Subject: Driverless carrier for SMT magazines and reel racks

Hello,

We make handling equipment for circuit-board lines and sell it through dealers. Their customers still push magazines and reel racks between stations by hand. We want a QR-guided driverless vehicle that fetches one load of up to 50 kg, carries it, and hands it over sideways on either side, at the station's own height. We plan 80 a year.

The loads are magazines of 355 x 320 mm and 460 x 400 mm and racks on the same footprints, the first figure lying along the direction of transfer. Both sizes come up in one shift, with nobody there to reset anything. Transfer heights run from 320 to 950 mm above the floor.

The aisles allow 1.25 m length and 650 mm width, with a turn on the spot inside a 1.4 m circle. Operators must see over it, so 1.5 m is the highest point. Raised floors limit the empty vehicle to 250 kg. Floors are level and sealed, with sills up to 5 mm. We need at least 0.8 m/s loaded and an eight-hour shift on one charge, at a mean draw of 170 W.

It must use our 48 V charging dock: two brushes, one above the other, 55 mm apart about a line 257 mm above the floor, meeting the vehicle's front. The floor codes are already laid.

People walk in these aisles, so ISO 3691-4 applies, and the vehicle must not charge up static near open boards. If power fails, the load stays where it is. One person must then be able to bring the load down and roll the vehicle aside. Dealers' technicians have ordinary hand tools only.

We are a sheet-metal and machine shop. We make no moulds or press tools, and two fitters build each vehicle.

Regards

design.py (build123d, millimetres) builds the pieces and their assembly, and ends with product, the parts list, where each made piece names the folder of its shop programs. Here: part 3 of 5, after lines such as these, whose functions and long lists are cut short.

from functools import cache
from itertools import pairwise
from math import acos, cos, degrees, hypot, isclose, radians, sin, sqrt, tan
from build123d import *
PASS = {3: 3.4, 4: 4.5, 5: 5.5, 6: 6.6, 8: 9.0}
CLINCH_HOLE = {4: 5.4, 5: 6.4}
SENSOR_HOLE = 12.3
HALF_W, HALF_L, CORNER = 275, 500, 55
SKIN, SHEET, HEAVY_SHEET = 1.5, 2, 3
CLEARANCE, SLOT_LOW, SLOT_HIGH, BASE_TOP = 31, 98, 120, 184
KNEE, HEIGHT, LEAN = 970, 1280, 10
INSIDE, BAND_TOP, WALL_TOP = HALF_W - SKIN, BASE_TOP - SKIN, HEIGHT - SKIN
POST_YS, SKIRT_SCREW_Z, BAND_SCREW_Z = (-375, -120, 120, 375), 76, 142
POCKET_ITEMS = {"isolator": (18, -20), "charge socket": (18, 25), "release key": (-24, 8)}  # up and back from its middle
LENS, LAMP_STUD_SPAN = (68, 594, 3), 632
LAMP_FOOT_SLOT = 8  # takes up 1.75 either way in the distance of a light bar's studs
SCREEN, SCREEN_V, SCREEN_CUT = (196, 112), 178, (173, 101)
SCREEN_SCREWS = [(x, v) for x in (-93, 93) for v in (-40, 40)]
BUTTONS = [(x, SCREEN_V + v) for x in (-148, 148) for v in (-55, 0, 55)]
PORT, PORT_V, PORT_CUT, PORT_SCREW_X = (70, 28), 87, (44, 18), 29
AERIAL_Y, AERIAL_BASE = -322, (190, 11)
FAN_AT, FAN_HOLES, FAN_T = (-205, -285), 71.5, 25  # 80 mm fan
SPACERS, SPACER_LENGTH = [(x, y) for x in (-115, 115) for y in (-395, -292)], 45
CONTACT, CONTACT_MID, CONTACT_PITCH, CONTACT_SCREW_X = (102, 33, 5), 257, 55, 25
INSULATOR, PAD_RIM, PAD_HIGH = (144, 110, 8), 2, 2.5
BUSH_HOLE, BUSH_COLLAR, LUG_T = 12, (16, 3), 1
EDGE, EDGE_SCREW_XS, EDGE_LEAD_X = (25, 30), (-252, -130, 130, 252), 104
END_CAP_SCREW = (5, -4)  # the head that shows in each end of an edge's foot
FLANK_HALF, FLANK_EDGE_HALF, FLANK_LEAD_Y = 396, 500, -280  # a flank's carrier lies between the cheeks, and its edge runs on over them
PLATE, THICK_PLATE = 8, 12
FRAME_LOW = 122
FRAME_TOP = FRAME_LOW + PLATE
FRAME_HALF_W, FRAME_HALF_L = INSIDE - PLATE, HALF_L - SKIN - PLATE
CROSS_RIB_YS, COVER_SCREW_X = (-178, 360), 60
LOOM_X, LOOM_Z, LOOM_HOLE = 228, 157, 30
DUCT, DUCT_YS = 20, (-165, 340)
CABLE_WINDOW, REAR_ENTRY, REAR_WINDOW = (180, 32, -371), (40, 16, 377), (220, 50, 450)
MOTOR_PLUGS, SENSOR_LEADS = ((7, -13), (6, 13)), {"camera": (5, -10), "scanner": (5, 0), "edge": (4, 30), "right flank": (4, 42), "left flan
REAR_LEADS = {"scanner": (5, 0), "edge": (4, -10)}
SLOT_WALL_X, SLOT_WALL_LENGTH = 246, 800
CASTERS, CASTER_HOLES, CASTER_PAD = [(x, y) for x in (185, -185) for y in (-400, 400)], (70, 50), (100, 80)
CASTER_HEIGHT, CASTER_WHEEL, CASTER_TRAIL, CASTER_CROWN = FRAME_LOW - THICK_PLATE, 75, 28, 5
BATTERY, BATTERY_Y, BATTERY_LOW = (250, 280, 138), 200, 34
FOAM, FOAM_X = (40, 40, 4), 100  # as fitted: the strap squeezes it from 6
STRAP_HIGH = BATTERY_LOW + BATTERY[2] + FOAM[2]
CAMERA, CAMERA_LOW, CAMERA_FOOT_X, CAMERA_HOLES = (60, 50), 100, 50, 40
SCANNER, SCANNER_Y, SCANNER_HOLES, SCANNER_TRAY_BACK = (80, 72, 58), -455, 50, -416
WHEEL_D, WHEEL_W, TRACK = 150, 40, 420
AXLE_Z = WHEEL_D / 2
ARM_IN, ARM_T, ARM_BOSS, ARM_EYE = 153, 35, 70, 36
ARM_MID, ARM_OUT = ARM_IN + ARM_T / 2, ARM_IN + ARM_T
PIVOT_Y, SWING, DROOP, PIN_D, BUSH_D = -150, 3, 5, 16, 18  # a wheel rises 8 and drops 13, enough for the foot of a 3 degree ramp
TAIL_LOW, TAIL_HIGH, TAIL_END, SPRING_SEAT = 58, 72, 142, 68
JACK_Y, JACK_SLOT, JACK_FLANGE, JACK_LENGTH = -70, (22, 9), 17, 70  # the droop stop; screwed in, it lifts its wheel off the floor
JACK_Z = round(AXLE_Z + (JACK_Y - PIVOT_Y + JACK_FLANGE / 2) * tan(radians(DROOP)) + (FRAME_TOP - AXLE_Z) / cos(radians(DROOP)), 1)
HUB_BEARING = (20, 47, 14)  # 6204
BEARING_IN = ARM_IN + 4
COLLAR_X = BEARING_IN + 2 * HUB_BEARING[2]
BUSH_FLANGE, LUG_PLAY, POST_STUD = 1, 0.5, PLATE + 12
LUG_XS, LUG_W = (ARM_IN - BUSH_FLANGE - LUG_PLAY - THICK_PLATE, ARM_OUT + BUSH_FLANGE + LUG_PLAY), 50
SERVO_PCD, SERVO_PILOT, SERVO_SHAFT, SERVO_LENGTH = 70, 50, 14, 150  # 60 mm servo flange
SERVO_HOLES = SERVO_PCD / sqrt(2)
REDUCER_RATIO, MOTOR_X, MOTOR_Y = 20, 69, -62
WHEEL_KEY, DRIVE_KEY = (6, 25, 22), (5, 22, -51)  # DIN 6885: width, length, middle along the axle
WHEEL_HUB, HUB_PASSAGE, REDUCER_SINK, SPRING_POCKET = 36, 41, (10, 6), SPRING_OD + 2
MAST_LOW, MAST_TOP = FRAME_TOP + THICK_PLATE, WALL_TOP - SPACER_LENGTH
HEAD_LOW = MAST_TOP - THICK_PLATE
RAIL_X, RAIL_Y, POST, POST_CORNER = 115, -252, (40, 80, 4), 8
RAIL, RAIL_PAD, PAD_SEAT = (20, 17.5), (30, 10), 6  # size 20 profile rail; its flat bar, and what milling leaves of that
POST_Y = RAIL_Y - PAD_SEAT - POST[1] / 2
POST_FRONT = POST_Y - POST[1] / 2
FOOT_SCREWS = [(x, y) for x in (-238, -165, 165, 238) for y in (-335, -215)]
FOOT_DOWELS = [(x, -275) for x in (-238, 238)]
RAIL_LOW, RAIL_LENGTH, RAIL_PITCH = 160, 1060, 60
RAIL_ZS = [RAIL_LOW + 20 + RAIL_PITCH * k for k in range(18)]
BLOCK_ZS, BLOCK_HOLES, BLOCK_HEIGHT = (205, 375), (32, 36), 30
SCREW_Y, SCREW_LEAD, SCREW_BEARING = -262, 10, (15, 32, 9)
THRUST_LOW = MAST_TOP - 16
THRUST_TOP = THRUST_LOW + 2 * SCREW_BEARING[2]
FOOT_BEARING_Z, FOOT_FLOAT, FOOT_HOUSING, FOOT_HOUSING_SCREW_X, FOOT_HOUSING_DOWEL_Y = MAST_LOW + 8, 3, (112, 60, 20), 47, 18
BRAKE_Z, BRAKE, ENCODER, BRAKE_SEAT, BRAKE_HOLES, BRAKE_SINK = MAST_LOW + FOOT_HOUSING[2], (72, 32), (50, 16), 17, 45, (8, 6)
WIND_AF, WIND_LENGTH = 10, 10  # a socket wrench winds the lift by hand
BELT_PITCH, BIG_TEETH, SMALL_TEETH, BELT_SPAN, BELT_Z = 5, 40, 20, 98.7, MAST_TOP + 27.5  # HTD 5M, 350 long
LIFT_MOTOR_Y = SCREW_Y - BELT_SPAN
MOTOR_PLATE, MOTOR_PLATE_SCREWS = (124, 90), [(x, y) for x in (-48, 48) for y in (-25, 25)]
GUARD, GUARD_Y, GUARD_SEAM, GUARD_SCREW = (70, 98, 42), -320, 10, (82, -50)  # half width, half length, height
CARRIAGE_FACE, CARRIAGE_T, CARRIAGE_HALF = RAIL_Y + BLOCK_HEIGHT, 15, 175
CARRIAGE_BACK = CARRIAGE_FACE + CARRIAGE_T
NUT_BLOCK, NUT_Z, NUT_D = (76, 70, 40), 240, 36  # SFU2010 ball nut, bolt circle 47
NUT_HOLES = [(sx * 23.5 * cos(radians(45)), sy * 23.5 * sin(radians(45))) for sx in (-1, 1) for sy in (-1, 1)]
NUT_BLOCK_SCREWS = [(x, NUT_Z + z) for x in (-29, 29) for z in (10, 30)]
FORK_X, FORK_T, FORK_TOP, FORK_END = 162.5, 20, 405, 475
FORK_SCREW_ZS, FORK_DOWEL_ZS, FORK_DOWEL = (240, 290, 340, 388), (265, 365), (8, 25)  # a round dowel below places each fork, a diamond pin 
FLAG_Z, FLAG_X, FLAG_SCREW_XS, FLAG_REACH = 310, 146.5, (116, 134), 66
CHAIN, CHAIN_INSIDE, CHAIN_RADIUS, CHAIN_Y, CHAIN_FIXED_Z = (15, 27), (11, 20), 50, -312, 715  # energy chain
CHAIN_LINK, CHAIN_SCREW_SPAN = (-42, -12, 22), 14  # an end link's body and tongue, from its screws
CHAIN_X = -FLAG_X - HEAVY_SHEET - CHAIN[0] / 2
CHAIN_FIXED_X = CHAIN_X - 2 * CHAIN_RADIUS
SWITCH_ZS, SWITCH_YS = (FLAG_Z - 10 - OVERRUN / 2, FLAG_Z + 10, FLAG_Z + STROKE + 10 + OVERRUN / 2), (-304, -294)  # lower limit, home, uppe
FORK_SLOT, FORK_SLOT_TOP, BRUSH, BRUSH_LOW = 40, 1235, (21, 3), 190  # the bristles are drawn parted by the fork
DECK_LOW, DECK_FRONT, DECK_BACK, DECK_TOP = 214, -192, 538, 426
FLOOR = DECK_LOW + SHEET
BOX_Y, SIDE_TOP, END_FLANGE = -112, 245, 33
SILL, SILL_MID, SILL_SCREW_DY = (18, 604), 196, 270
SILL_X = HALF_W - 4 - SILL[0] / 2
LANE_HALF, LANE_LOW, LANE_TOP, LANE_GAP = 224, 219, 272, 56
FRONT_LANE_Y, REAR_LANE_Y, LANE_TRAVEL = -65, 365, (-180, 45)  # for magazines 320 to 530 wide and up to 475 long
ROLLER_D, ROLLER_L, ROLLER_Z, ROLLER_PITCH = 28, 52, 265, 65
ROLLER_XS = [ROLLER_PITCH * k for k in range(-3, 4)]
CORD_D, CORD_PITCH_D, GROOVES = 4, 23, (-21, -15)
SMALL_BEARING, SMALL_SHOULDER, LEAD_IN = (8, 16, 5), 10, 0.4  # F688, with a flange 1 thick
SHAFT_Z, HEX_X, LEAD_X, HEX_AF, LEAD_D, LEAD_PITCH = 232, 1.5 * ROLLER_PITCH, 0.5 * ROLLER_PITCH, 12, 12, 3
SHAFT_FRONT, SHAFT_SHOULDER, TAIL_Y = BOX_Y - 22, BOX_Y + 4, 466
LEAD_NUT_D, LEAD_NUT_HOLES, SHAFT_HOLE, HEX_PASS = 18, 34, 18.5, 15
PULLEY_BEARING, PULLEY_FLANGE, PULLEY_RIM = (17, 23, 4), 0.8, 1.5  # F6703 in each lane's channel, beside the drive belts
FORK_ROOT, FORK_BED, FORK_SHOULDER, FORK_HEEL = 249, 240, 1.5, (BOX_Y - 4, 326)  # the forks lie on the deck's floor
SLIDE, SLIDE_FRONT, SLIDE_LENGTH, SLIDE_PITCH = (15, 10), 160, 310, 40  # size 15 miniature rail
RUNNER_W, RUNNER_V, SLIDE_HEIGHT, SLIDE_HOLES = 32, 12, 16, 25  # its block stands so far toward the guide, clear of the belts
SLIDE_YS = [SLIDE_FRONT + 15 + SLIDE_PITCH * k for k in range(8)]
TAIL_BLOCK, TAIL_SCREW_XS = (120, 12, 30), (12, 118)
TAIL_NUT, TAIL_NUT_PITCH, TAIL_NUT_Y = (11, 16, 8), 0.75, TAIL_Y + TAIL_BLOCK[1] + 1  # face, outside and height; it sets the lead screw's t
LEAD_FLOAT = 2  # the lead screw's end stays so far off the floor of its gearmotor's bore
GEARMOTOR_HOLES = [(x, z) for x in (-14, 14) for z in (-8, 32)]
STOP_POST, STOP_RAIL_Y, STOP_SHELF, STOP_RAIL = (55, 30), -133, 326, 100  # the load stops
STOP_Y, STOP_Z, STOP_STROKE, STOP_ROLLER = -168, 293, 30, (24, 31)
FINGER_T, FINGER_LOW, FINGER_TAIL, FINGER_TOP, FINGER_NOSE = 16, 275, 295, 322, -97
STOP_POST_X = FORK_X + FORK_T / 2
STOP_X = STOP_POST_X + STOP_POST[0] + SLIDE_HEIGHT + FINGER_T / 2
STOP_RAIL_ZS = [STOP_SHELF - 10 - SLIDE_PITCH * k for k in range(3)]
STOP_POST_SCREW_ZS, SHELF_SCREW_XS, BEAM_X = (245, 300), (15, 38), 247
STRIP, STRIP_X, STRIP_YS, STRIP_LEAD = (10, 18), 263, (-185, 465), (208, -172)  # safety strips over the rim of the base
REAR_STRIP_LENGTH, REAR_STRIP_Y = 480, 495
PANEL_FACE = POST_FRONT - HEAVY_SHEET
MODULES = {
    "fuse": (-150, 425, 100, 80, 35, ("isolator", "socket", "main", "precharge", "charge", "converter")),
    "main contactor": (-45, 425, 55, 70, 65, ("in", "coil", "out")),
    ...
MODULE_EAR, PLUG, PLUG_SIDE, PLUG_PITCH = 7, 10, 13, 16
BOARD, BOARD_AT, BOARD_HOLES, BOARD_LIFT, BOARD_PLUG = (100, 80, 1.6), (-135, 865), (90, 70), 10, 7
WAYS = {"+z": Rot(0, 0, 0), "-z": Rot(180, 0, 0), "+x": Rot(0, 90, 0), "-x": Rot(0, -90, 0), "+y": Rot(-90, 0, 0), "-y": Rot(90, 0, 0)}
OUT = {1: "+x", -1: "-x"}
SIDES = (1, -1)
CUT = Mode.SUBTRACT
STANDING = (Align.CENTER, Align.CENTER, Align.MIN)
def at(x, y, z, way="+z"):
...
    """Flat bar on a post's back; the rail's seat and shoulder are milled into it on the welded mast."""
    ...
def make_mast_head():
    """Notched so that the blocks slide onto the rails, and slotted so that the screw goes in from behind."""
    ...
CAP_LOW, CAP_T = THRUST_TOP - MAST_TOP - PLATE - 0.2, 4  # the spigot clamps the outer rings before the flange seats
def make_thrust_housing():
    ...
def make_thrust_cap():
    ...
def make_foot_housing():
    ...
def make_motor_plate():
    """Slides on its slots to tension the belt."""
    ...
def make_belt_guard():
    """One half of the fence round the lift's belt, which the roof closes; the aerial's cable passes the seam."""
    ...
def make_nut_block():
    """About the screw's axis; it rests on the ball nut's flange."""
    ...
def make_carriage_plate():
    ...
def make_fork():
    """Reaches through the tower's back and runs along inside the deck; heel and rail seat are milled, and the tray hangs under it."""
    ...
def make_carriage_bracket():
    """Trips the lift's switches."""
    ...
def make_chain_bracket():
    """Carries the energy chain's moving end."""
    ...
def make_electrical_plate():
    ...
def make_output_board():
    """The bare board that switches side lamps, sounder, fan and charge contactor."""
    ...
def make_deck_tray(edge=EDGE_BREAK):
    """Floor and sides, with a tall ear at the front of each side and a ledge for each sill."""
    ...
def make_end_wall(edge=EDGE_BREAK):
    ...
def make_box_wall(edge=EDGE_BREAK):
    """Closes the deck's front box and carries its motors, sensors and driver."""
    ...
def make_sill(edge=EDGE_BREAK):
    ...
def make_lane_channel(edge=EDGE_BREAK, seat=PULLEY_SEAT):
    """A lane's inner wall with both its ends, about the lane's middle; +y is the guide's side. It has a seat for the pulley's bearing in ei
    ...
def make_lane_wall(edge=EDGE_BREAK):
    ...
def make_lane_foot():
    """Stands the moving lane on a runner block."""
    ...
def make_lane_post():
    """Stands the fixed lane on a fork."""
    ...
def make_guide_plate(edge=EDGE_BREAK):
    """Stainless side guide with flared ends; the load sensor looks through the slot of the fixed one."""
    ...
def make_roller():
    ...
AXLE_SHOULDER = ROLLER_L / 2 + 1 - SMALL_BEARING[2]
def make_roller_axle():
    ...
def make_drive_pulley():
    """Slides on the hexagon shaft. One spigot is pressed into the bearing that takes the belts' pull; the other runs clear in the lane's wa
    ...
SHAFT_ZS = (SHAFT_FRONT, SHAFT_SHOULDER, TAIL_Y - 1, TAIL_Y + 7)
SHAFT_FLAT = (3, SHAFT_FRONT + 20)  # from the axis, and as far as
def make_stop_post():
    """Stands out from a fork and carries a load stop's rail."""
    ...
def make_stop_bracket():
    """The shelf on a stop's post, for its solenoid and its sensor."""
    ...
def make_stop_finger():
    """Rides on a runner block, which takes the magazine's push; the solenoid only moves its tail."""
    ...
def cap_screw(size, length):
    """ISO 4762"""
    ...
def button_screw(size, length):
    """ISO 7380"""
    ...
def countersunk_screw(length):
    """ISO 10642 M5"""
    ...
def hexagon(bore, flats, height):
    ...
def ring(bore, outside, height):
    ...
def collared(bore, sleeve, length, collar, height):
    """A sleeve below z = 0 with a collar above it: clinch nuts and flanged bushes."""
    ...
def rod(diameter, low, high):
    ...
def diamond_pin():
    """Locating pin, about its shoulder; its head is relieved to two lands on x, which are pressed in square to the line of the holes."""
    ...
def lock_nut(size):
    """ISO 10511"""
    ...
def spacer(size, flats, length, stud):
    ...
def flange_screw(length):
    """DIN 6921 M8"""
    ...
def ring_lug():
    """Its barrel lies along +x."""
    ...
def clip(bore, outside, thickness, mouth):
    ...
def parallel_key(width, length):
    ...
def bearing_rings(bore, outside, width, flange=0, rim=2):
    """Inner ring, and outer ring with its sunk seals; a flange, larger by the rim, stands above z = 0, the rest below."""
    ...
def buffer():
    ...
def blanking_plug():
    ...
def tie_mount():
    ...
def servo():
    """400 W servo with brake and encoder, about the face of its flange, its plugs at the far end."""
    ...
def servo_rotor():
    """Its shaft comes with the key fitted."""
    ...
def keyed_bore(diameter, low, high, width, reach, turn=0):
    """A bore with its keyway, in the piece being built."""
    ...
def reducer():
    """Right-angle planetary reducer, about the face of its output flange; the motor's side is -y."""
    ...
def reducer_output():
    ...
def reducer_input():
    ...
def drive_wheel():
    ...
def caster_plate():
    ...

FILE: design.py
CASTER_DROP = CASTER_WHEEL / 2 - CASTER_HEIGHT


def caster_fork():
    leg = [(-24, -24), (CASTER_TRAIL - 10, CASTER_DROP - 11), (CASTER_TRAIL + 13, CASTER_DROP - 11), (CASTER_TRAIL + 13, CASTER_DROP + 10), (30, -24)]
    with BuildPart() as fork:
        barrel(64, -26, -6.05)
        extrude(outline(leg, Plane.YZ), 20, both=True)
        block(span(31), (-40, 80), (-CASTER_HEIGHT, -28), CUT)
        barrel(12, -22, 22, place=at(0, CASTER_TRAIL, CASTER_DROP, "+x"))
        barrel(20.1, -18, 0, CUT)
        barrel(34.1, -21.05, -14.95, CUT)
    return fork.part


def caster_wheel():
    """Its crowned tread swivels on a point."""
    rim = CASTER_WHEEL / 2 - CASTER_CROWN
    side = [(6.05, 15.4), (12, 15.4), (14, 11), (27, 11), (28, 15), (rim, 15)]
    with BuildPart() as wheel:
        with BuildSketch(Plane.XZ):
            with BuildLine():
                Polyline(*[(r, -z) for r, z in reversed(side)], *side)
                ThreePointArc((rim, 15), (CASTER_WHEEL / 2, 0), (rim, -15))
            make_face()
        revolve(axis=Axis.Z)
    return wheel.part


def rail_section(width, height, play=0.0, plane=Plane.XY):
    """A profile rail standing on y = 0, with a race along each flank."""
    half, race = width / 2 + play, 0.65 * height
    flank = [(half, 0), (half, race - 2 + play), (half - 1.5, race - 0.5 + play), (half - 1.5, race + 0.5 - play), (half, race + 2 - play), (half, height + play)]
    return outline(flank + [(-x, y) for x, y in reversed(flank)], plane)


def profile_rail(width, height, length, spots, size, sunk):
    with BuildPart() as rail:
        extrude(rail_section(width, height), length)
        with Locations(*backs(height, [(0, z) for z in spots])):
            CounterBoreHole(PASS[size] / 2, 0.95 * size + 0.15, sunk)
    return rail.part


def runner_block(rail, width, low, high, length, pattern, size, depth):
    """About the foot of its rail, with a wiper cap at each end."""
    with BuildPart() as runner:
        block(span(width), (low, high), span(length - 20))
        block(span(width - 2), (low, high - 1), span(length))
        extrude(rail_section(*rail, 0.04), length, both=True, mode=CUT)
        holes(backs(high, corners(*pattern)), size, depth)
    return runner.part


BRAKE_TOP = BRAKE_Z + BRAKE[1] + ENCODER[1]
SCREW_ZS = (FOOT_BEARING_Z - 2, FOOT_BEARING_Z + SCREW_BEARING[2], BRAKE_TOP + 2 * FOOT_FLOAT, THRUST_LOW, THRUST_TOP + 11, BELT_Z + 11)


def ball_screw():
    """Its ends come machined: journals, M15 x 1, the keyed seats of brake and pulley, and the hand wind's hexagon."""
    with BuildPart() as screw:
        revolve(half_section(stepped(SCREW_ZS, (SCREW_BEARING[0] + 0.01, BRAKE_SEAT - 0.03, 20, SCREW_BEARING[0], 12))), Axis.Z)
        block((0, 7), span(4), span(16, BELT_Z))
        block((0, 10.5), span(5), span(20, BRAKE_Z + BRAKE[1] / 2))
        with BuildSketch(Plane.XY.offset(SCREW_ZS[-1])):
            RegularPolygon(WIND_AF / 2, 6, major_radius=False)
        extrude(amount=WIND_LENGTH)
    return screw.part


def screw_brake():
    """Spring-applied brake with an encoder on its back, about its mounting face; the plugs look toward -y."""
    with BuildPart() as brake:
        barrel(BRAKE[0], 0, BRAKE[1])
        barrel(ENCODER[0], 0, BRAKE[1] + ENCODER[1])
        for x in (-10, 10):
            barrel(14, 0, BRAKE[0] / 2 + 8, place=at(x, 0, BRAKE[1] / 2 + 4, "-y"))
        barrel(28.1, 0, BRAKE[1] + ENCODER[1], CUT)
        barrel(50.1, 3.95, 10.05, CUT)
        holes(tops(0, corners(BRAKE_HOLES)), 4, 8)
    return brake.part


def brake_hub():
    """It slides on the screw's key."""
    with BuildPart() as hub:
        barrel(28, 1, BRAKE[1] + ENCODER[1] - 1)
        barrel(50, 4, 10)
        keyed_bore(BRAKE_SEAT, 0, BRAKE[1] + ENCODER[1], 5, 10.8)
    return hub.part


def chain_end():
    """An energy chain's end link, about the face that its tongue bears on; the cables are tied to the tongue."""
    low, high, tip = CHAIN_LINK
    with BuildPart() as link:
        block((-CHAIN[0], 0), span(CHAIN[1]), (low, high))
        block(span(CHAIN_INSIDE[0], -CHAIN[0] / 2), span(CHAIN_INSIDE[1]), (low, high), CUT)
        block((-SHEET, 0), span(CHAIN[1]), (high, tip))
        holes([at(0, y, 0, "+x") for y in span(CHAIN_SCREW_SPAN)], PASS[4])
    return link.part


def ball_nut():
    with BuildPart() as nut:
        barrel(58, -10, 0)
        block(span(58), span(44), (-10, 0), Mode.INTERSECT)
        barrel(NUT_D, 0, 45)
        Hole(10.05)
        holes(tops(0, NUT_HOLES), PASS[6], 10)
    return nut.part


def bearing_nut(bore, face, outside, height):
    """Slotted nut that locks itself on the thread; its face touches the inner ring only."""
    with BuildPart() as nut:
        barrel(face, 0, 1)
        barrel(outside, 1, height)
        Hole(bore / 2)
        with PolarLocations(outside / 2, 4):
            Box(4, 4, 2 * height, mode=CUT)
    return nut.part


def tip_radius(teeth):
    return round(teeth * BELT_PITCH / radians(360) - 0.57, 2)


def timing_pulley(teeth, bore, key, reach):
    """With a set screw's thread across from the keyway."""
    with BuildPart() as pulley:
        with BuildSketch():
            Circle(tip_radius(teeth))
            with PolarLocations(tip_radius(teeth) - 0.5, teeth):
                Circle(1.5, mode=CUT)
        extrude(amount=8.5, both=True)
        for z in (-10, 8.5):
            barrel(2 * tip_radius(teeth) + 6, z, z + 1.5)
        keyed_bore(bore, -10, 10, key, reach)
        barrel(4, 0, tip_radius(teeth), CUT, at(0, 0, -3, "-x"))
    return pulley.part


def belt_track(grow):
    """The area that the lift's belt runs round: the big pulley at the origin, the small one toward -y."""
    big, small = tip_radius(BIG_TEETH) + grow, tip_radius(SMALL_TEETH) + grow
    angle = acos((big - small) / BELT_SPAN)
    strand = [(big * sin(angle), -big * cos(angle)), (small * sin(angle), -BELT_SPAN - small * cos(angle))]
    with BuildSketch() as track:
        Circle(big)
        with Locations((0, -BELT_SPAN)):
            Circle(small)
        Polygon(*strand, *[(-x, y) for x, y in reversed(strand)], align=None)
    return track.sketch


def timing_belt():
    with BuildPart() as belt:
        extrude(belt_track(1.7), 7.5, both=True)
        extrude(belt_track(0), 7.5, both=True, mode=CUT)
    return belt.part


def round_belt(centres):
    """Endless polyurethane cord round two grooves that lie so far apart along x."""
    with BuildPart() as belt:
        with BuildSketch(mode=Mode.PRIVATE) as track:
            SlotCenterToCenter(centres, CORD_PITCH_D)
        with BuildSketch(Plane.YZ):
            with Locations((CORD_PITCH_D / 2, 0)):
                Circle(CORD_D / 2)
        sweep(path=track.wire())
    return belt.part


def gearmotor():
    """Worm gearmotor with a hollow output, about its mounting face; the motor stands toward -y."""
    with BuildPart() as case:
        block(span(40), (-47.5, 14.5), (-36, 0))
        fillet(case.edges().filter_by(Axis.Z), 3)
        barrel(35, 47.5, 125, place=at(0, 0, -18, "-y"))
        block(span(16), (-133, -125), span(10, -18))
        holes(tops(0, [(x, -z) for x, z in GEARMOTOR_HOLES]), PASS[4], 36)
        barrel(14.1, -32.05, 0, CUT)
        barrel(20.1, -24.05, -11.95, CUT)
    return case.part


def gearmotor_output():
    with BuildPart() as output:
        barrel(14, -32, -0.5)
        barrel(20, -24, -12)
        with BuildSketch():
            Circle(SMALL_BEARING[0] / 2 + 0.01)
            with Locations((0, SHAFT_FLAT[0] + 0.02)):
                Rectangle(10, 5, align=(Align.CENTER, Align.MIN), mode=CUT)
        extrude(amount=-20, mode=CUT)
        with Locations((0, 0, -0.5)):
            CounterSinkHole(1, SMALL_BEARING[0] / 2 + 1, 3, 90)
    return output.part


LEAD_ZS = (SHAFT_FRONT + LEAD_FLOAT, *SHAFT_ZS[1:3], TAIL_NUT_Y + TAIL_NUT[2] + 2)


def lead_screw():
    """Tr12 x 3; its ends come machined: a driving flat in front, and behind a journal for two bearings, with M8 x 0.75 for their nut."""
    with BuildPart() as screw:
        revolve(half_section(stepped(LEAD_ZS, (SMALL_BEARING[0], LEAD_D, SMALL_BEARING[0]), 0.8)), Axis.Z)
        block(span(LEAD_D), (SHAFT_FLAT[0], LEAD_D), (SHAFT_FRONT, SHAFT_FLAT[1]), CUT)
    return screw.part


def lead_nut():
    with BuildPart() as nut:
        with BuildSketch():
            SlotOverall(LEAD_NUT_HOLES + 12, LEAD_NUT_D + 2)
        extrude(amount=6)
        barrel(LEAD_NUT_D, -22, 0)
        Hole(LEAD_D / 2 + 0.04)
        holes(tops(0, mirrored([(LEAD_NUT_HOLES / 2, 0)])), PASS[4], 6)
    return nut.part


def solenoid():
    """Tubular push solenoid; a spring inside draws the plunger back up."""
    with BuildPart() as coil:
        barrel(32, 0, 66)
        barrel(20, -13, 0)
        barrel(10.1, -13, 20, CUT)
        barrel(16.1, 20, 60, CUT)
    return coil.part


PLUNGER_TIP = FINGER_TAIL - STOP_SHELF - HEAVY_SHEET


def plunger():
    with BuildPart() as core:
        barrel(10, PLUNGER_TIP, 20 + STOP_STROKE)
        barrel(16, 20 + STOP_STROKE, 60)
        barrel(4, PLUNGER_TIP, PLUNGER_TIP + 13, CUT)
    return core.part


def roller_stud():
    """The stud of a load stop's roller, about its shoulder."""
    end = STOP_ROLLER[1] + 2
    with BuildPart() as stud:
        revolve(half_section([(4, -12), (4, 0), (7, 0), (7, 1.95), (5, 1.95), (5, end + 0.05), (7, end + 0.05), (7, end + 2)]), Axis.Z)
        with BuildSketch(Plane.XY.offset(end + 2)):
            RegularPolygon(2.5, 6, major_radius=False)
        extrude(amount=-5, mode=CUT)
    return stud.part


def stud_roller():
    with BuildPart() as tyre:
        revolve(half_section(stepped(span(STOP_ROLLER[1], STOP_ROLLER[1] / 2 + 2), STOP_ROLLER[:1], 1.5)), Axis.Z)
        Hole(5.04)
    return tyre.part


def battery():
    width, length, height = BATTERY
    with BuildPart() as pack:
        Box(*BATTERY, align=STANDING)
        fillet(pack.edges().filter_by(Axis.Z), 6)
        chamfer(pack.edges().group_by(Axis.Z)[-1], 2)
        block((-100, -40), (-length / 2 - 14, -length / 2), (height - 26, height - 4))  # keyed power socket
    return pack.part


def camera():
    """Code reader with its ring light, looking down."""
    with BuildPart() as reader:
        Box(CAMERA[0], CAMERA[0], CAMERA[1], align=STANDING)
        fillet(reader.edges().filter_by(Axis.Z), 5)
        barrel(48, 0, 2, CUT)
        barrel(20, 0, 2)
        barrel(14, 30, 44, place=at(0, 0, CAMERA[1] - 10, "-y"))
        holes(tops(CAMERA[1], corners(CAMERA_HOLES)), 4, 8)
    return reader.part


def scanner():
    """Safety laser scanner, about the face that bears under its tray."""
    width, depth, height = SCANNER
    with BuildPart() as laser:
        block(span(width), span(depth), (-height, 0))
        fillet(laser.edges().filter_by(Axis.Z), 4)
        revolve(half_section([(29, 0), (29, 8), (27, 22), (24, 24)]), Axis.Z)
        barrel(14, depth / 2, depth / 2 + 10, place=at(0, 0, -36, "+y"))
        holes(tops(0, corners(SCANNER_HOLES)), 3, 8)
    return laser.part


def safety_edge(depth=EDGE[0], nose=0, half=HALF_W + SHEET, screws=EDGE_SCREW_XS):
    """Hollow rubber switch strip on its aluminium foot, about the foot's back; a deep one is cut back from its nose to its ends."""
    height = EDGE[1]
    with BuildPart() as edge:
        with BuildSketch(Plane.YZ) as section:
            Polygon((0, -height / 2), (0, height / 2), (-8, height / 2), (-depth, -1), (-depth, -height / 2), align=None)
            fillet(section.vertices().group_by(Axis.X)[0], 4)
            with Locations((-15, -5)):
                Circle(4.5, mode=CUT)
        extrude(amount=half, both=True)
        if nose:
            plan = [(nose, -depth), (half, -EDGE[0]), (half, 0)]
            extrude(outline(plan + [(-x, y) for x, y in reversed(plan)]), height, both=True, mode=Mode.INTERSECT)
        holes(backs(0, [(x, 0) for x in screws]), 4, 7.5)
        with Locations(*[at(s * half, -END_CAP_SCREW[0], END_CAP_SCREW[1], OUT[s]) for s in SIDES]):
            Cylinder(3.5, 1.5, align=STANDING)
    return edge.part


def strip(xs, ys, zs):
    with BuildPart() as length:
        block(xs, ys, zs)
    return length.part


def push_button():
    with BuildPart() as button:
        revolve(half_section([(10, -42), (10, -16), (11, -16), (11, 0), (14, 0), (14, 4), (12.5, 6), (11.5, 6), (11.5, 10), (9, 11)]), Axis.Z)
    return button.part


def stop_button():
    with BuildPart() as button:
        revolve(half_section([(10, -42), (10, -16), (11, -16), (11, 0), (15, 0), (15, 8), (14, 9), (14, 12), (19, 13), (19, 21), (16, 25), (8, 27)]), Axis.Z)
    return button.part


def isolator():
    """Its neck comes through the panel from behind; with its key out it is locked off."""
    with BuildPart() as switch:
        barrel(44, -45, 0)
        barrel(22, 0, 14)
        block(span(5), span(20), (14, 32))
    return switch.part


def charge_socket():
    with BuildPart() as socket:
        revolve(half_section([(10, -30), (10, -16), (11, -16), (11, 0), (15, 0), (15, 3), (13, 3), (13, 14)]), Axis.Z)
    return socket.part


def key_switch():
    with BuildPart() as switch:
        revolve(half_section([(10, -42), (10, -16), (11, -16), (11, 0), (14, 0), (14, 6), (10, 10)]), Axis.Z)
        block(span(2), span(16), (10, 30))
    return switch.part


def cable_duct():
    with BuildPart() as duct:
        block(span(DUCT), DUCT_YS, span(DUCT))
        block(span(DUCT - 3), DUCT_YS, span(DUCT - 3), CUT)
    return duct.part


def touch_screen():
    with BuildPart() as screen:
        with BuildSketch():
            RectangleRounded(*SCREEN, 5)
        extrude(amount=7)
        block(span(154), span(86), (4, 7), CUT)  # 7 inch glass
        block(span(SCREEN_CUT[0] - 2), span(SCREEN_CUT[1] - 2), (-32, 0))
        block(span(40), (-40, -28), (-40, -32))
        holes(tops(0, SCREEN_SCREWS), 3, 5.5)
    return screen.part


def service_port():
    """USB and network sockets under a flap."""
    with BuildPart() as port:
        with BuildSketch():
            RectangleRounded(*PORT, 3)
        extrude(amount=7)
        block(span(PORT[0] - 14), span(PORT[1] - 8), (7, 8.5))
        block(span(PORT_CUT[0] - 2), span(PORT_CUT[1] - 2), (-24, 0))
        holes(tops(0, mirrored([(PORT_SCREW_X, 0)])), 3, 5.5)
    return port.part


def aerial():
    with BuildPart() as puck:
        revolve(half_section([(6, -20), (6, 0), (40, 0), (40, 7), (36, 11), (20, 12)]), Axis.Z)
    return puck.part


def fan():
    with BuildPart() as frame:
        with BuildSketch():
            RectangleRounded(80, 80, 4)
            Circle(38, mode=CUT)
            Circle(16)
            with PolarLocations(26, 4, 45):
                Rectangle(26, 4)
        extrude(amount=-FAN_T)
        holes(tops(0, corners(FAN_HOLES)), PASS[4], FAN_T)
    return frame.part

def fan_guard():
    with BuildPart() as guard:
        with BuildSketch():
            RectangleRounded(80, 80, 4)
            for radius in (38, 31, 24, 17):
                Circle(radius, mode=CUT)
                Circle(radius - 5)
            for turn in (0, 90):
                Rectangle(80, 3, rotation=turn)
        extrude(amount=-SHEET)
        holes(tops(0, corners(FAN_HOLES)), PASS[4])
    return guard.part


def grommet(length, hole, wall, grips=()):
    """Lines a hole or slot in a wall that lies below z = 0; with grips it is closed but for those cables."""
    layers = [(0, -wall, 0, Mode.ADD), (4, 0, 2, Mode.ADD), (1, -wall - 2, -wall, Mode.ADD)]
    with BuildPart() as rubber:
        for grow, low, high, mode in layers if grips else [*layers, (-4, -wall - 2, 2, CUT)]:
            with BuildSketch(Plane.XY.offset(low)):
                if length > hole:
                    SlotOverall(length + grow, hole + grow)
                else:
                    Circle((hole + grow) / 2)
            extrude(amount=high - low, mode=mode)
        for d, x in grips:
            holes([at(x, 0, 0)], d, wall + 2)
    return rubber.part


def light_bar():
    """LED bar on two feet, about the face that they stand on; a hole in one places it, and the other is slotted."""
    with BuildPart() as bar:
        block(span(LAMP_STUD_SPAN + 16), span(24), (3, 6))
        block(span(LENS[1]), span(24), (6, 14))
        for x in span(LAMP_STUD_SPAN):
            block(span(16, x), span(24), (0, 3))
        holes([at(-LAMP_STUD_SPAN / 2, 0, 0)], PASS[4], 6)
        with BuildSketch():
            with Locations((LAMP_STUD_SPAN / 2, 0)):
                SlotOverall(LAMP_FOOT_SLOT, PASS[4])
        extrude(amount=6, mode=CUT)
    return bar.part


def barrel_sensor():
    with BuildPart() as sensor:
        barrel(15, 0, 1.5)
        barrel(12, -36, 0)
    return sensor.part


def limit_switch():
    """Its slots set the switching point."""
    with BuildPart() as switch:
        block(span(16), (-12, 24), (0, 10))
        with BuildSketch():
            with GridLocations(0, SWITCH_YS[1] - SWITCH_YS[0], 1, 2):
                SlotCenterToCenter(4, PASS[3])
        extrude(amount=10, mode=CUT)
    return switch.part


def plug_spots(name):
    """Where a module's keyed plugs stand on its face, in rows from the bottom; each takes one cable."""
    x, z, width, height, depth, plugs = MODULES[name]
    row = min(len(plugs), width // PLUG_PITCH)
    return {plug: (PLUG_PITCH * (k % row - (row - 1) / 2), PLUG_PITCH * (k // row + 1) - height / 2) for k, plug in enumerate(plugs)}


def module(name, fins=0, round_body=False):
    """A panel-mounted unit on its foot."""
    x, z, width, height, depth, plugs = MODULES[name]
    with BuildPart() as unit:
        block(span(min(width, 40)), span(height + 4 * MODULE_EAR), (0, SHEET))
        if round_body:
            block(span(width), span(height), (0, 12))
            barrel(width - 4, 0, depth)
        else:
            block(span(width), span(height), (0, depth))
        with Locations(*plug_spots(name).values()):
            Box(PLUG_SIDE, PLUG_SIDE, depth + PLUG, align=STANDING)
        if fins:
            with Locations((0, 0.25 * height, depth)):
                with GridLocations(width / (fins + 1), 0, fins, 1):
                    Box(2, 0.45 * height, 8, align=STANDING)
        holes(tops(0, [(0, y) for y in span(height + 2 * MODULE_EAR)]), PASS[4])
    return unit.part


# ---- Places of the repeated pieces
def hubs(*xs):
    """On the wheels' axis, looking outward: right side first."""
    return [at(s * x, 0, AXLE_Z, OUT[s]) for s in SIDES for x in xs]


def in_lanes(spots, inward=False):
    """At (x, v, z) in the fixed lane and then in the moving one; v, and the place's z axis, run toward the guide."""
    return [at(x, y + way * v, z, "+y" if (way > 0) != inward else "-y") for y, way in ((FRONT_LANE_Y, -1), (REAR_LANE_Y, 1)) for x, v, z in spots]


def on_panel(name):
    return at(MODULES[name][0], PANEL_FACE, MODULES[name][1], "-y")


ENDS = (Location(), TURNED_ROUND)
LANES = (Pos(0, FRONT_LANE_Y) * TURNED_ROUND, Pos(0, REAR_LANE_Y))
MOTORS = [at(s * MOTOR_X, MOTOR_Y, AXLE_Z, "+y") for s in SIDES] + [Pos(0, LIFT_MOTOR_Y, MAST_TOP)]
PINS = sides(LUG_XS[1] + THICK_PLATE, [(PIVOT_Y, AXLE_Z)])
GEARMOTORS = backs(BOX_Y - SHEET, [(HEX_X, SHAFT_Z), (LEAD_X, SHAFT_Z)])
SOLENOIDS = tops(STOP_SHELF + HEAVY_SHEET, mirrored([(STOP_X, STOP_Y)]))
STOP_RAILS = [Pos(s * (STOP_POST_X + STOP_POST[0]), STOP_RAIL_Y) * Rot(0, 0, -s * 90) for s in SIDES]
STOP_SENSORS = tops(STOP_SHELF, mirrored([(STOP_X, STOP_RAIL_Y)]), "-z")
STOP_ROLLERS = backs(FINGER_NOSE, mirrored([(STOP_X, STOP_Z)]))
POCKET_SEATS = {name: POCKET_SEAT * Pos(*spot, SKIN) for name, spot in POCKET_ITEMS.items()}
CHAIN_ENDS = (Pos(CHAIN_X + CHAIN[0] / 2, CHAIN_Y, FLAG_Z), Pos(CHAIN_FIXED_X - CHAIN[0] / 2, CHAIN_Y, CHAIN_FIXED_Z) * TURNED_ROUND)
BUTTON_SEATS = [CONSOLE * Pos(x, v) for x, v in BUTTONS]
CONTACT_SEATS = [CONTACT_BASE * Pos(x, y, PAD_HIGH + CONTACT[2]) for x, y in CONTACT_SCREWS]
BUSH_SEATS = behind(CONTACT_SEATS, CONTACT[2] + PAD_HIGH + INSULATOR[2])
LUG_SEATS = raised(BUSH_SEATS[1::2], BUSH_COLLAR[1])
WASHER_SEATS = [seat * Pos(0, 0, BUSH_COLLAR[1] + LUG_T * (k % 2)) for k, seat in enumerate(BUSH_SEATS)]
WINDOW_CABLES = [(d, s * MOTOR_X + x) for s in SIDES for d, x in MOTOR_PLUGS] + list(SENSOR_LEADS.values())
FAN_SEATS = tops(HEIGHT, corners(FAN_HOLES, about=FAN_AT))
ROLLER_BEARINGS = [place for x in ROLLER_XS for place in ((x, -AXLE_SHOULDER - SMALL_BEARING[2] + 1, ROLLER_Z), (x, AXLE_SHOULDER + SMALL_BEARING[2] - 1, ROLLER_Z))]
TAIL_BEARING_SEATS = fronts(TAIL_Y, [(HEX_X, SHAFT_Z), (LEAD_X, SHAFT_Z)]) + backs(TAIL_Y + TAIL_BLOCK[1], [(LEAD_X, SHAFT_Z)])
ROLLER_BEARING_SEATS = [seat * (WAYS["-z"] if k % 2 == 0 else Location()) for k, seat in enumerate(in_lanes(ROLLER_BEARINGS))] + TAIL_BEARING_SEATS
PULLEY_BEARING_SEATS = in_lanes([(HEX_X, -LANE_GAP / 2, SHAFT_Z)])
LANE_SCREW_XS = ROLLER_XS + [x for x, z in FOOT_SIDE_SCREWS]
# A belt links each roller to the next, in alternate grooves; between the fifth and the sixth the drive pulley takes its turn.
LINKS = [(0, 1, 0), (1, 2, 1), (2, 3, 0), (3, 4, 1), (5, 6, 0)]
DRIVEN = [(4, 0), (5, 1)]
DRIVE_SPAN = hypot(ROLLER_PITCH / 2, ROLLER_Z - SHAFT_Z)
LINK_BELTS = in_lanes([((ROLLER_XS[a] + ROLLER_XS[b]) / 2, GROOVES[groove], ROLLER_Z) for a, b, groove in LINKS])
DRIVE_BELTS = [Pos((ROLLER_XS[k] + HEX_X) / 2, y + way * GROOVES[groove], (ROLLER_Z + SHAFT_Z) / 2) * WAYS["-y"] * Rot(0, 0, degrees(acos((ROLLER_XS[k] - HEX_X) / DRIVE_SPAN)))
               for y, way in ((FRONT_LANE_Y, -1), (REAR_LANE_Y, 1)) for k, groove in DRIVEN]

if __name__ == "__main__":
    skirt, carrier, lens, trim, contact = make_skirt(), make_bumper_carrier(), make_lens(), make_side_trim(), make_contact()
    rim, ledge, slot_wall, cross_rib, pad, lug = make_side_rim(), make_slot_ledge(), make_slot_wall(), make_cross_rib(), make_caster_pad(), make_pivot_lug()
    axle, wheel_washer, pin, spring_post, spring = make_axle(), make_wheel_washer(), make_pivot_pin(), make_spring_post(), make_spring()
    mast_post, rail_pad, fork, guard, scanner_tray, contact_bush = make_mast_post(), make_rail_pad(), make_fork(), make_belt_guard(), make_scanner_tray(), make_contact_bush()
    sill, channel, lane_wall, foot, lane_post, guide = make_sill(), make_lane_channel(), make_lane_wall(), make_lane_foot(), make_lane_post(), make_guide_plate()
    roller, roller_axle, pulley, stop_post, stop_bracket, finger = make_roller(), make_roller_axle(), make_drive_pulley(), make_stop_post(), make_stop_bracket(), make_stop_finger()
    motor, rotor, reducer_case, output, input_hub, wheel = servo(), servo_rotor(), reducer(), reducer_output(), reducer_input(), drive_wheel()
    swivel_plate, swivel_fork, swivel_wheel, rubber_buffer, laser = caster_plate(), caster_fork(), caster_wheel(), buffer(), scanner()
    jack, cap, end_link, stud, tyre, mount, terminal_lug = flange_screw(JACK_LENGTH), blanking_plug(), chain_end(), roller_stud(), stud_roller(), tie_mount(), ring_lug()
    hub_inner, hub_outer = bearing_rings(*HUB_BEARING)
    screw_inner, screw_outer = bearing_rings(*SCREW_BEARING)
    small_inner, small_outer = bearing_rings(*SMALL_BEARING, 1)
    pulley_inner, pulley_outer = bearing_rings(*PULLEY_BEARING, PULLEY_FLANGE, PULLEY_RIM)
    lift_rail = profile_rail(*RAIL, RAIL_LENGTH, [z - RAIL_LOW for z in RAIL_ZS], 5, 8.5)
    lift_block = runner_block(RAIL, 44, 4.6, BLOCK_HEIGHT, 77.5, BLOCK_HOLES, 5, 6)
    lane_rail = profile_rail(*SLIDE, SLIDE_LENGTH, [SLIDE_FRONT + SLIDE_LENGTH - y for y in SLIDE_YS], 3, 4.5)
    stop_rail = profile_rail(*SLIDE, STOP_RAIL, [STOP_SHELF - z for z in STOP_RAIL_ZS], 3, 4.5)
    small_block = runner_block(SLIDE, RUNNER_W, 4, SLIDE_HEIGHT, 58.8, (SLIDE_HOLES, SLIDE_HOLES), 3, 4.8)
    link_belt, drive_belt, coil, core, eye = round_belt(ROLLER_PITCH), round_belt(DRIVE_SPAN), solenoid(), plunger(), barrel_sensor()
    button, mushroom, bar, switch, sunk_screw = push_button(), stop_button(), light_bar(), limit_switch(), countersunk_screw(30)
    clinch4, clinch5 = collared(4, CLINCH_HOLE[4], 0.9, 7.9, 2), collared(5, CLINCH_HOLE[5], 0.9, 8.7, 2)
    axle_nut, pin_clip, wheel_key, drive_key = bearing_nut(HUB_BEARING[0], 26, 32, 6), clip(12, 23, 1.3, 10.4), parallel_key(*WHEEL_KEY[:2]), parallel_key(*DRIVE_KEY[:2])
    roof_spacer, board_spacer = spacer(5, 8, SPACER_LENGTH, 10), spacer(3, 5.5, BOARD_LIFT, 6)
    drive, contactor, gearmotor_case, worm_wheel = module("lift drive", 7), module("main contactor", round_body=True), gearmotor(), gearmotor_output()
    small_grommet, rib_grommet = grommet(SENSOR_HOLE, SENSOR_HOLE, SHEET), grommet(2 * LOOM_HOLE, LOOM_HOLE, PLATE)
    brush, deck_edge = strip(span(BRUSH[0], (FORK_T + BRUSH[0]) / 2 + 1), span(BRUSH[1]), (BRUSH_LOW, FORK_SLOT_TOP)), strip(span(STRIP[0]), STRIP_YS, (-STRIP[1], 0))
    foam, diamond = strip(span(FOAM[0]), span(FOAM[1]), (-FOAM[2], 0)), diamond_pin()
    flank_carrier, flank_edge = make_flank_carrier(), safety_edge(half=FLANK_EDGE_HALF, screws=POST_YS)

    assembly = Compound(children=[
        # Chassis
        Pos(0, 0, FRAME_LOW) * make_chassis_plate(),  # Chassis plate-1
        *[Pos(s * (FRAME_HALF_W + PLATE / 2), 0) * rim for s in SIDES],  # Side rim
        Pos(0, -FRAME_HALF_L - PLATE / 2) * make_front_rib(),  # Front rib-1
        Pos(0, FRAME_HALF_L + PLATE / 2) * make_rear_rib(),  # Rear rib-1
        *[Pos(0, y) * cross_rib for y in CROSS_RIB_YS],  # Cross rib
        *[end * Pos(0, 0, SLOT_LOW - HEAVY_SHEET) * ledge for end in ENDS],  # Slot ledge
        *[end * Pos(SLOT_WALL_X, 0, SLOT_LOW) * slot_wall for end in ENDS],  # Slot wall
        *[seat * pad for seat in tops(CASTER_HEIGHT, CASTERS)],  # Caster pad
        *[at(s * x, PIVOT_Y, AXLE_Z, OUT[s]) * Rot(0, 0, s * 90) * lug for s in SIDES for x in LUG_XS],  # Pivot lug
        *[seat * swivel_plate for seat in tops(CASTER_HEIGHT, CASTERS)],  # Caster plate
        *[seat * swivel_fork for seat in tops(CASTER_HEIGHT, CASTERS)],  # Caster fork
        *[at(x, y + CASTER_TRAIL, CASTER_WHEEL / 2, "+x") * swivel_wheel for x, y in CASTERS],  # Caster wheel
        *[seat * button_screw(8, 16) for spot in CASTERS for seat in tops(CASTER_HEIGHT - 6, corners(*CASTER_HOLES, spot), "-z")],  # Caster screw
        Pos(0, BATTERY_Y) * make_battery_tray(),  # Battery tray-1
        Pos(0, BATTERY_Y, BATTERY_LOW) * battery(),  # Battery-1
        Pos(0, BATTERY_Y) * make_battery_strap(),  # Battery strap-1
        *[Pos(s * FOAM_X, BATTERY_Y, STRAP_HIGH) * foam for s in SIDES],  # Battery pad
        *[seat * cap_screw(6, 10) for seat in tops(FRAME_TOP + HEAVY_SHEET, TRAY_SCREWS)],  # Tray screw
        *[seat * cap_screw(6, 12) for seat in tops(FRAME_TOP + 2 * HEAVY_SHEET, STRAP_SCREWS)],  # Strap screw
        Pos(0, 0, FRAME_TOP) * make_camera_bracket(),  # Camera bracket-1
        Pos(0, 0, CAMERA_LOW) * camera(),  # Code camera-1
        *[seat * button_screw(4, 8) for seat in tops(CAMERA_LOW + CAMERA[1] + SHEET, corners(CAMERA_HOLES))],  # Camera screw
        *[end * scanner_tray for end in ENDS],  # Scanner tray
        *[end * Pos(0, SCANNER_Y, SLOT_LOW - HEAVY_SHEET) * laser for end in ENDS],  # Laser scanner
        *[end * seat * button_screw(3, 8) for end in ENDS for seat in tops(SLOT_LOW, corners(SCANNER_HOLES, about=(0, SCANNER_Y)))],  # Scanner screw
        *[seat * button_screw(5, 10) for seat in tops(FRAME_LOW - HEAVY_SHEET, SCANNER_TRAY_SPOTS, "-z") + tops(FRAME_TOP + SHEET, CAMERA_FOOT_SCREWS)],  # Bracket screw
        Pos(0, CABLE_WINDOW[2], FRAME_TOP) * grommet(*CABLE_WINDOW[:2], PLATE, WINDOW_CABLES),  # Window grommet-1
        Pos(0, REAR_ENTRY[2], FRAME_TOP) * grommet(*REAR_ENTRY[:2], PLATE, REAR_LEADS.values()),  # Rear grommet-1
        Pos(DUCT / 2 - FRAME_HALF_W, 0, LOOM_Z) * cable_duct(),  # Cable duct-1
        *[seat * rib_grommet for seat in LOOM_SEATS],  # Rib grommet
        # Drive units
        Pos(ARM_IN, 0, AXLE_Z) * make_right_swing_arm(),  # Right swing arm-1
        Pos(-ARM_IN, 0, AXLE_Z) * make_left_swing_arm(),  # Left swing arm-1
        *[at(s * x, PIVOT_Y, AXLE_Z, OUT[s * way]) * collared(PIN_D + 0.02, BUSH_D + 0.04, 12, 24, BUSH_FLANGE) for s in SIDES for x, way in ((ARM_OUT, 1), (ARM_IN, -1))],  # Pivot bush
        *[seat * pin for seat in PINS],  # Pivot pin
        *[seat * Pos(0, 0, PIN_GROOVE[1]) * pin_clip for seat in PINS],  # Pivot clip
        *[seat * hub_inner for seat in hubs(COLLAR_X - HUB_BEARING[2], BEARING_IN)],  # Hub bearing inner
        *[seat * hub_outer for seat in hubs(COLLAR_X - HUB_BEARING[2], BEARING_IN)],  # Hub bearing outer
        *[seat * axle for seat in hubs(COLLAR_X)],  # Axle
        *[seat * WAYS["-z"] * axle_nut for seat in hubs(BEARING_IN)],  # Axle nut
        *[seat * Pos(0, AXLE_KEYWAYS[0][3], WHEEL_KEY[2]) * wheel_key for seat in hubs(COLLAR_X)],  # Wheel key
        *[seat * Pos(0, AXLE_KEYWAYS[1][3], DRIVE_KEY[2]) * drive_key for seat in hubs(COLLAR_X)],  # Drive key
        *[seat * wheel for seat in hubs((TRACK - WHEEL_W) / 2)],  # Drive wheel
        *[seat * wheel_washer for seat in hubs((TRACK - WHEEL_W) / 2 + WHEEL_HUB)],  # Wheel washer
        *[seat * button_screw(8, 16) for seat in hubs((TRACK - WHEEL_W) / 2 + WHEEL_HUB + HEAVY_SHEET)],  # Wheel screw
        *[seat * reducer_case for seat in hubs(ARM_IN)],  # Reducer
        *[seat * output for seat in hubs(ARM_IN)],  # Reducer output
        *[seat * input_hub for seat in MOTORS[:2]],  # Reducer input
        *[seat * Pos(x, y) * cap_screw(5, 35) for seat in hubs(ARM_OUT - REDUCER_SINK[1]) for x, y in corners(SERVO_HOLES)],  # Reducer screw
        *[seat * motor for seat in MOTORS],  # Servo motor
        *[seat * rotor for seat in MOTORS],  # Servo rotor
        *[seat * at(x, y, -8, "-z") * cap_screw(5, 16) for seat in MOTORS for x, y in corners(SERVO_HOLES)],  # Motor screw
        *[seat * spring_post for seat in tops(FRAME_LOW, SPRING_SPOTS)],  # Spring post
        *[seat * lock_nut(8) for seat in tops(FRAME_TOP, SPRING_SPOTS)],  # Post nut
        *[seat * spring for seat in tops(SPRING_SEAT, SPRING_SPOTS)],  # Spring
        *[seat * jack for seat in tops(JACK_Z, JACKS)],  # Jack screw
        # Mast and lift
        Pos(0, 0, FRAME_TOP) * make_mast_foot(),  # Mast foot-1
        *[Pos(s * RAIL_X, POST_Y) * mast_post for s in SIDES],  # Mast post
        *[Pos(s * RAIL_X, RAIL_Y) * rail_pad for s in SIDES],  # Rail pad
        Pos(0, 0, HEAD_LOW) * make_mast_head(),  # Mast head-1
        *[seat * cap_screw(8, 20) for seat in tops(MAST_LOW, FOOT_SCREWS)],  # Mast screw
        *[seat * rod(10, 0, 20) for seat in tops(FRAME_LOW, FOOT_DOWELS)],  # Mast dowel
        *[Pos(s * RAIL_X, RAIL_Y, RAIL_LOW) * lift_rail for s in SIDES],  # Lift rail
        *[seat * cap_screw(5, 16) for seat in backs(RAIL_Y + 9, mirrored([(RAIL_X, z) for z in RAIL_ZS]))],  # Lift rail screw
        *[Pos(x, RAIL_Y, z) * lift_block for x, z in BLOCK_SPOTS],  # Lift block
        Pos(0, SCREW_Y) * ball_screw(),  # Ball screw-1
        Pos(0, SCREW_Y, NUT_Z) * ball_nut(),  # Ball nut-1
        Pos(0, SCREW_Y, NUT_Z) * make_nut_block(),  # Nut block-1
        *[at(x, SCREW_Y + y, NUT_Z - 10, "-z") * cap_screw(6, 20) for x, y in NUT_HOLES],  # Ball nut screw
        Pos(0, SCREW_Y, MAST_LOW) * make_foot_housing(),  # Foot housing-1
        Pos(0, SCREW_Y, FOOT_BEARING_Z) * screw_inner,  # Foot bearing inner-1
        Pos(0, SCREW_Y, FOOT_BEARING_Z) * screw_outer,  # Foot bearing outer-1
        *[seat * cap_screw(6, 30) for seat in tops(MAST_LOW + FOOT_HOUSING[2], FOOT_HOUSING_SCREWS)],  # Foot housing screw
        *[seat * rod(6, 0, 30) for seat in tops(BRAKE_Z - 30, FOOT_HOUSING_DOWELS)],  # Foot housing dowel
        Pos(0, SCREW_Y, BRAKE_Z) * screw_brake(),  # Screw brake-1
        Pos(0, SCREW_Y, BRAKE_Z) * brake_hub(),  # Brake hub-1
        *[seat * cap_screw(4, 20) for seat in tops(MAST_LOW + BRAKE_SINK[1], corners(BRAKE_HOLES, about=(0, SCREW_Y)), "-z")],  # Brake screw
        Pos(0, SCREW_Y, MAST_TOP) * make_thrust_housing(),  # Thrust housing-1
        *[seat * rod(5, 0, 20) for seat in tops(HEAD_LOW, HOUSING_DOWELS)],  # Housing dowel
        *[Pos(0, SCREW_Y, z) * screw_inner for z in (THRUST_LOW, THRUST_LOW + SCREW_BEARING[2])],  # Thrust bearing inner
        *[Pos(0, SCREW_Y, z) * screw_outer for z in (THRUST_LOW, THRUST_LOW + SCREW_BEARING[2])],  # Thrust bearing outer
        Pos(0, SCREW_Y, THRUST_TOP) * bearing_nut(SCREW_BEARING[0], 20, 25, 8),  # Bearing nut-1
        Pos(0, SCREW_Y, THRUST_TOP - CAP_LOW) * make_thrust_cap(),  # Thrust cap-1
        *[seat * button_screw(5, 20) for seat in tops(THRUST_TOP - CAP_LOW + CAP_T, HOUSING_SCREWS)],  # Thrust cap screw
        Pos(0, LIFT_MOTOR_Y, MAST_TOP) * make_motor_plate(),  # Motor plate-1
        *[Pos(x, LIFT_MOTOR_Y + y, MAST_TOP + PLATE) * cap_screw(6, 20) for x, y in MOTOR_PLATE_SCREWS],  # Motor plate screw
        Pos(0, SCREW_Y, BELT_Z) * timing_pulley(BIG_TEETH, 12, 4, 7.8),  # Screw pulley-1
        Pos(0, LIFT_MOTOR_Y, BELT_Z) * timing_pulley(SMALL_TEETH, SERVO_SHAFT, 5, 9.3),  # Motor pulley-1
        *[at(-bore / 2 - 6, y, BELT_Z - 3, "-x") * rod(4, -6, 0) for y, bore in ((SCREW_Y, 12), (LIFT_MOTOR_Y, SERVO_SHAFT))],  # Pulley set screw
        Pos(0, SCREW_Y, BELT_Z) * timing_belt(),  # Lift belt-1
        *[Pos(0, GUARD_Y, MAST_TOP) * end * guard for end in ENDS],  # Belt guard
        *[seat * button_screw(5, 8) for seat in tops(MAST_TOP + SKIN, GUARD_SCREWS)],  # Guard screw
        *[seat * rubber_buffer for seat in tops(MAST_LOW, LIFT_BUFFERS) + tops(HEAD_LOW, LIFT_BUFFERS, "-z") + tops(FLOOR, LANE_BUFFERS)],  # Buffer
        *[at(RAIL_X + POST[0] / 2, sum(SWITCH_YS) / 2, z, "+x") * switch for z in SWITCH_ZS],  # Lift switch
        *[at(RAIL_X + POST[0] / 2 + 10, y, z, "+x") * button_screw(3, 16) for z in SWITCH_ZS for y in SWITCH_YS],  # Switch screw
        Pos(0, CARRIAGE_FACE) * make_carriage_plate(),  # Carriage plate-1
        *[seat * cap_screw(5, 20) for seat in backs(CARRIAGE_BACK, BLOCK_SCREWS)],  # Block screw
        *[seat * cap_screw(6, 25) for seat in backs(CARRIAGE_BACK, NUT_BLOCK_SCREWS)],  # Nut block screw
        *[Pos(s * FORK_X, 0) * fork for s in SIDES],  # Fork
        *[seat * cap_screw(8, 30) for seat in fronts(CARRIAGE_FACE, FORK_SCREWS)],  # Fork screw
        *[seat * rod(FORK_DOWEL[0], 0, FORK_DOWEL[1]) for seat in backs(CARRIAGE_FACE, FORK_DOWELS)],  # Fork dowel
        *[seat * diamond for seat in backs(CARRIAGE_BACK, FORK_DIAMONDS)],  # Fork diamond pin
        Pos(0, CARRIAGE_FACE, FLAG_Z) * make_carriage_bracket(),  # Carriage bracket-1
        Pos(0, CARRIAGE_FACE, FLAG_Z) * Rot(0, 180, 0) * make_chain_bracket(),  # Chain bracket-1
        *[seat * button_screw(5, 12) for seat in fronts(CARRIAGE_FACE - HEAVY_SHEET, FLAG_SCREWS)],  # Carriage bracket screw
        *[place * end_link for place in CHAIN_ENDS],  # Chain end
        *[place * at(-SHEET, y, 0, "-x") * button_screw(4, 6) for place in CHAIN_ENDS for y in span(CHAIN_SCREW_SPAN)],  # Chain screw
        # Electrical plate
        at(0, POST_FRONT, 0, "-y") * make_electrical_plate(),  # Electrical plate-1
        *[seat * button_screw(5, 10) for seat in fronts(PANEL_FACE, PANEL_SCREWS)],  # Electrical plate screw
        *[on_panel(name) * drive for name in ("right drive", "lift drive", "left drive")],  # Servo drive
        *[on_panel(name) * contactor for name in ("main contactor", "charge contactor")],  # Contactor
        on_panel("bus block") * module("bus block", 7),  # Bus block-1
        on_panel("fuse") * module("fuse"),  # Fuse block-1
        on_panel("converter") * module("converter", 11),  # Converter-1
        on_panel("safety relay") * module("safety relay"),  # Safety relay-1
        on_panel("sounder") * module("sounder", round_body=True),  # Sounder-1
        on_panel("controller") * module("controller", 9),  # Controller-1

        *[seat * button_screw(4, 6) for seat in fronts(PANEL_FACE - SHEET, PANEL_MODULE_SCREWS)],  # Module screw
        *[seat * board_spacer for seat in fronts(PANEL_FACE, corners(*BOARD_HOLES, BOARD_AT))],  # Board spacer
        at(BOARD_AT[0], PANEL_FACE - BOARD_LIFT, BOARD_AT[1], "-y") * make_output_board(),  # Output board-1
        *[seat * button_screw(3, 6) for seat in fronts(PANEL_FACE - BOARD_LIFT - BOARD[2], corners(*BOARD_HOLES, BOARD_AT))],  # Board screw
        POCKET_SEAT * make_service_pocket(),  # Service pocket-1
        *[seat * clinch4 for seat in fronts(PANEL_FACE - SKIN, POCKET_SCREWS)],  # Pocket clinch nut
        *[seat * button_screw(4, 8) for seat in backs(POST_FRONT, POCKET_SCREWS)],  # Pocket screw
        POCKET_SEATS["isolator"] * Pos(0, 0, -SKIN) * isolator(),  # Isolator-1
        POCKET_SEATS["charge socket"] * charge_socket(),  # Charge socket-1
        POCKET_SEATS["release key"] * key_switch(),  # Release key-1
        *[seat * ring(22, 30, 6) for seat in [POCKET_SEATS["isolator"], *behind([POCKET_SEATS["charge socket"], POCKET_SEATS["release key"]], SKIN)]],  # Pocket nut
        # Deck
        make_deck_tray(),  # Deck tray-1
        Pos(0, DECK_BACK) * make_end_wall(),  # End wall-1
        *[seat * button_screw(5, 10) for seat in tops(DECK_LOW, FLOOR_SCREWS, "-z")],  # Floor screw
        *[seat * mount for seat in behind(TIE_SEATS, SHEET)],  # Tie mount
        *[seat * button_screw(4, 8) for seat in TIE_SEATS],  # Tie screw
        *[seat * clinch4 for seat in behind(tops(FLOOR, LANE_BUFFERS) + tops(SIDE_TOP, SILL_SCREWS), SHEET)],  # Deck clinch nut
        *[seat * clinch5 for seat in behind(tops(FLOOR, TAIL_SCREWS), SHEET)],  # Tail clinch nut
        *[Pos(s * SILL_X, SILL_MID, SIDE_TOP) * sill for s in SIDES],  # Sill
        *[seat * button_screw(4, 8) for seat in tops(SIDE_TOP + SHEET, SILL_SCREWS)],  # Sill screw
        *[Pos(s * STRIP_X, 0, DECK_LOW) * deck_edge for s in SIDES],  # Deck safety strip
        Pos(0, REAR_STRIP_Y, DECK_LOW) * strip(span(REAR_STRIP_LENGTH), span(STRIP[0]), (-STRIP[1], 0)),  # Rear safety strip-1
        Pos(0, BOX_Y) * make_box_wall(),  # Box wall-1
        *[seat * clinch4 for seat in behind(EAR_SEATS, 2 * SHEET)],  # Box clinch nut
        *[seat * button_screw(4, 8) for seat in EAR_SEATS],  # Box screw
        *[seat * gearmotor_case for seat in GEARMOTORS],  # Gearmotor
        *[seat * worm_wheel for seat in GEARMOTORS],  # Gearmotor output
        *[seat * clinch4 for seat in backs(BOX_Y, GEARMOTOR_SCREWS)],  # Motor clinch nut
        *[seat * cap_screw(4, 40) for seat in fronts(BOX_Y - SHEET - 36, GEARMOTOR_SCREWS)],  # Gearmotor screw
        at(MODULES["deck driver"][0], BOX_Y - SHEET, MODULES["deck driver"][1], "-y") * module("deck driver"),  # Deck driver-1
        *[seat * rod(4, 0, 10) for seat in behind(backs(BOX_Y, MODULE_SCREWS["deck driver"]), 0)],  # Driver stud
        *[seat * lock_nut(4) for seat in behind(backs(BOX_Y, MODULE_SCREWS["deck driver"]), 2 * SHEET)],  # Driver nut
        *[end * Pos(STOP_POST_X, s * STOP_RAIL_Y) * stop_post for s, end in zip(SIDES, ENDS)],  # Stop post
        *[at(s * (STOP_POST_X - FORK_T), STOP_RAIL_Y, z, OUT[-s]) * cap_screw(6, 35) for s in SIDES for z in STOP_POST_SCREW_ZS],  # Stop post screw
        *[place * Pos(0, 0, STOP_SHELF - STOP_RAIL) * stop_rail for place in STOP_RAILS],  # Stop rail
        *[place * at(0, 5.5, z, "+y") * cap_screw(3, 12) for place in STOP_RAILS for z in STOP_RAIL_ZS],  # Stop rail screw
        *[place * Pos(0, 0, STOP_Z) * small_block for place in STOP_RAILS],  # Stop block
        *[Pos(s * STOP_X, 0) * finger for s in SIDES],  # Stop finger
        *[seat * cap_screw(3, 20) for seat in sides(STOP_X + FINGER_T / 2, FINGER_SCREWS)],  # Stop block screw
        *[seat * stud for seat in STOP_ROLLERS],  # Stop stud
        *[seat * tyre for seat in STOP_ROLLERS],  # Stop roller
        *[Pos(0, 0, STOP_SHELF + HEAVY_SHEET / 2) * Rot(0, turn, 0) * stop_bracket for turn in (0, 180)],  # Stop bracket
        *[seat * cap_screw(6, 12) for seat in tops(STOP_SHELF + HEAVY_SHEET, SHELF_SCREWS)],  # Shelf screw
        *[seat * coil for seat in SOLENOIDS],  # Solenoid
        *[seat * core for seat in SOLENOIDS],  # Plunger
        *[seat * hexagon(20, 30, 10) for seat in behind(SOLENOIDS, HEAVY_SHEET)],  # Solenoid nut
        *[at(s * STOP_X, STOP_Y, FINGER_LOW, "-z") * cap_screw(4, 30) for s in SIDES],  # Finger screw
        *[seat * eye for seat in STOP_SENSORS],  # Stop sensor
        *[seat * eye for seat in BEAM_SEATS],  # Overhang beam
        *[seat * eye for seat in LINK_SEATS],  # Optical link
        SENSOR_SEAT * eye,  # Load sensor-1
        *[seat * hexagon(12, 18, 6) for seat in behind(STOP_SENSORS, HEAVY_SHEET) + behind([*BEAM_SEATS, SENSOR_SEAT, *LINK_SEATS], SHEET) + [at(0, AERIAL_Y, WALL_TOP, "-z")]],  # Thin nut
        *[at(s * FORK_X, SLIDE_FRONT + SLIDE_LENGTH, FORK_BED, "-y") * lane_rail for s in SIDES],  # Lane rail
        *[seat * cap_screw(3, 12) for seat in tops(FORK_BED + 5.5, SLIDE_SCREWS)],  # Lane rail screw
        *[at(s * FORK_X, REAR_LANE_Y + RUNNER_V, FORK_BED, "-y") * small_block for s in SIDES],  # Lane block
        *[lane * channel for lane in LANES],  # Lane channel
        *[lane * lane_wall for lane in LANES],  # Lane wall
        *[Pos(s * FORK_X, 0) * LANES[0] * lane_post for s in SIDES],  # Lane post
        *[seat * button_screw(5, 30) for seat in tops(LANE_TOP, LANE_POST_SPOTS)],  # Lane post screw
        *[Pos(s * FORK_X, 0) * LANES[1] * foot for s in SIDES],  # Lane foot
        *[seat * cap_screw(3, 20) for s in SIDES for seat in tops(LANE_TOP, corners(SLIDE_HOLES, about=(s * FORK_X, REAR_LANE_Y + RUNNER_V)))],  # Lane foot screw
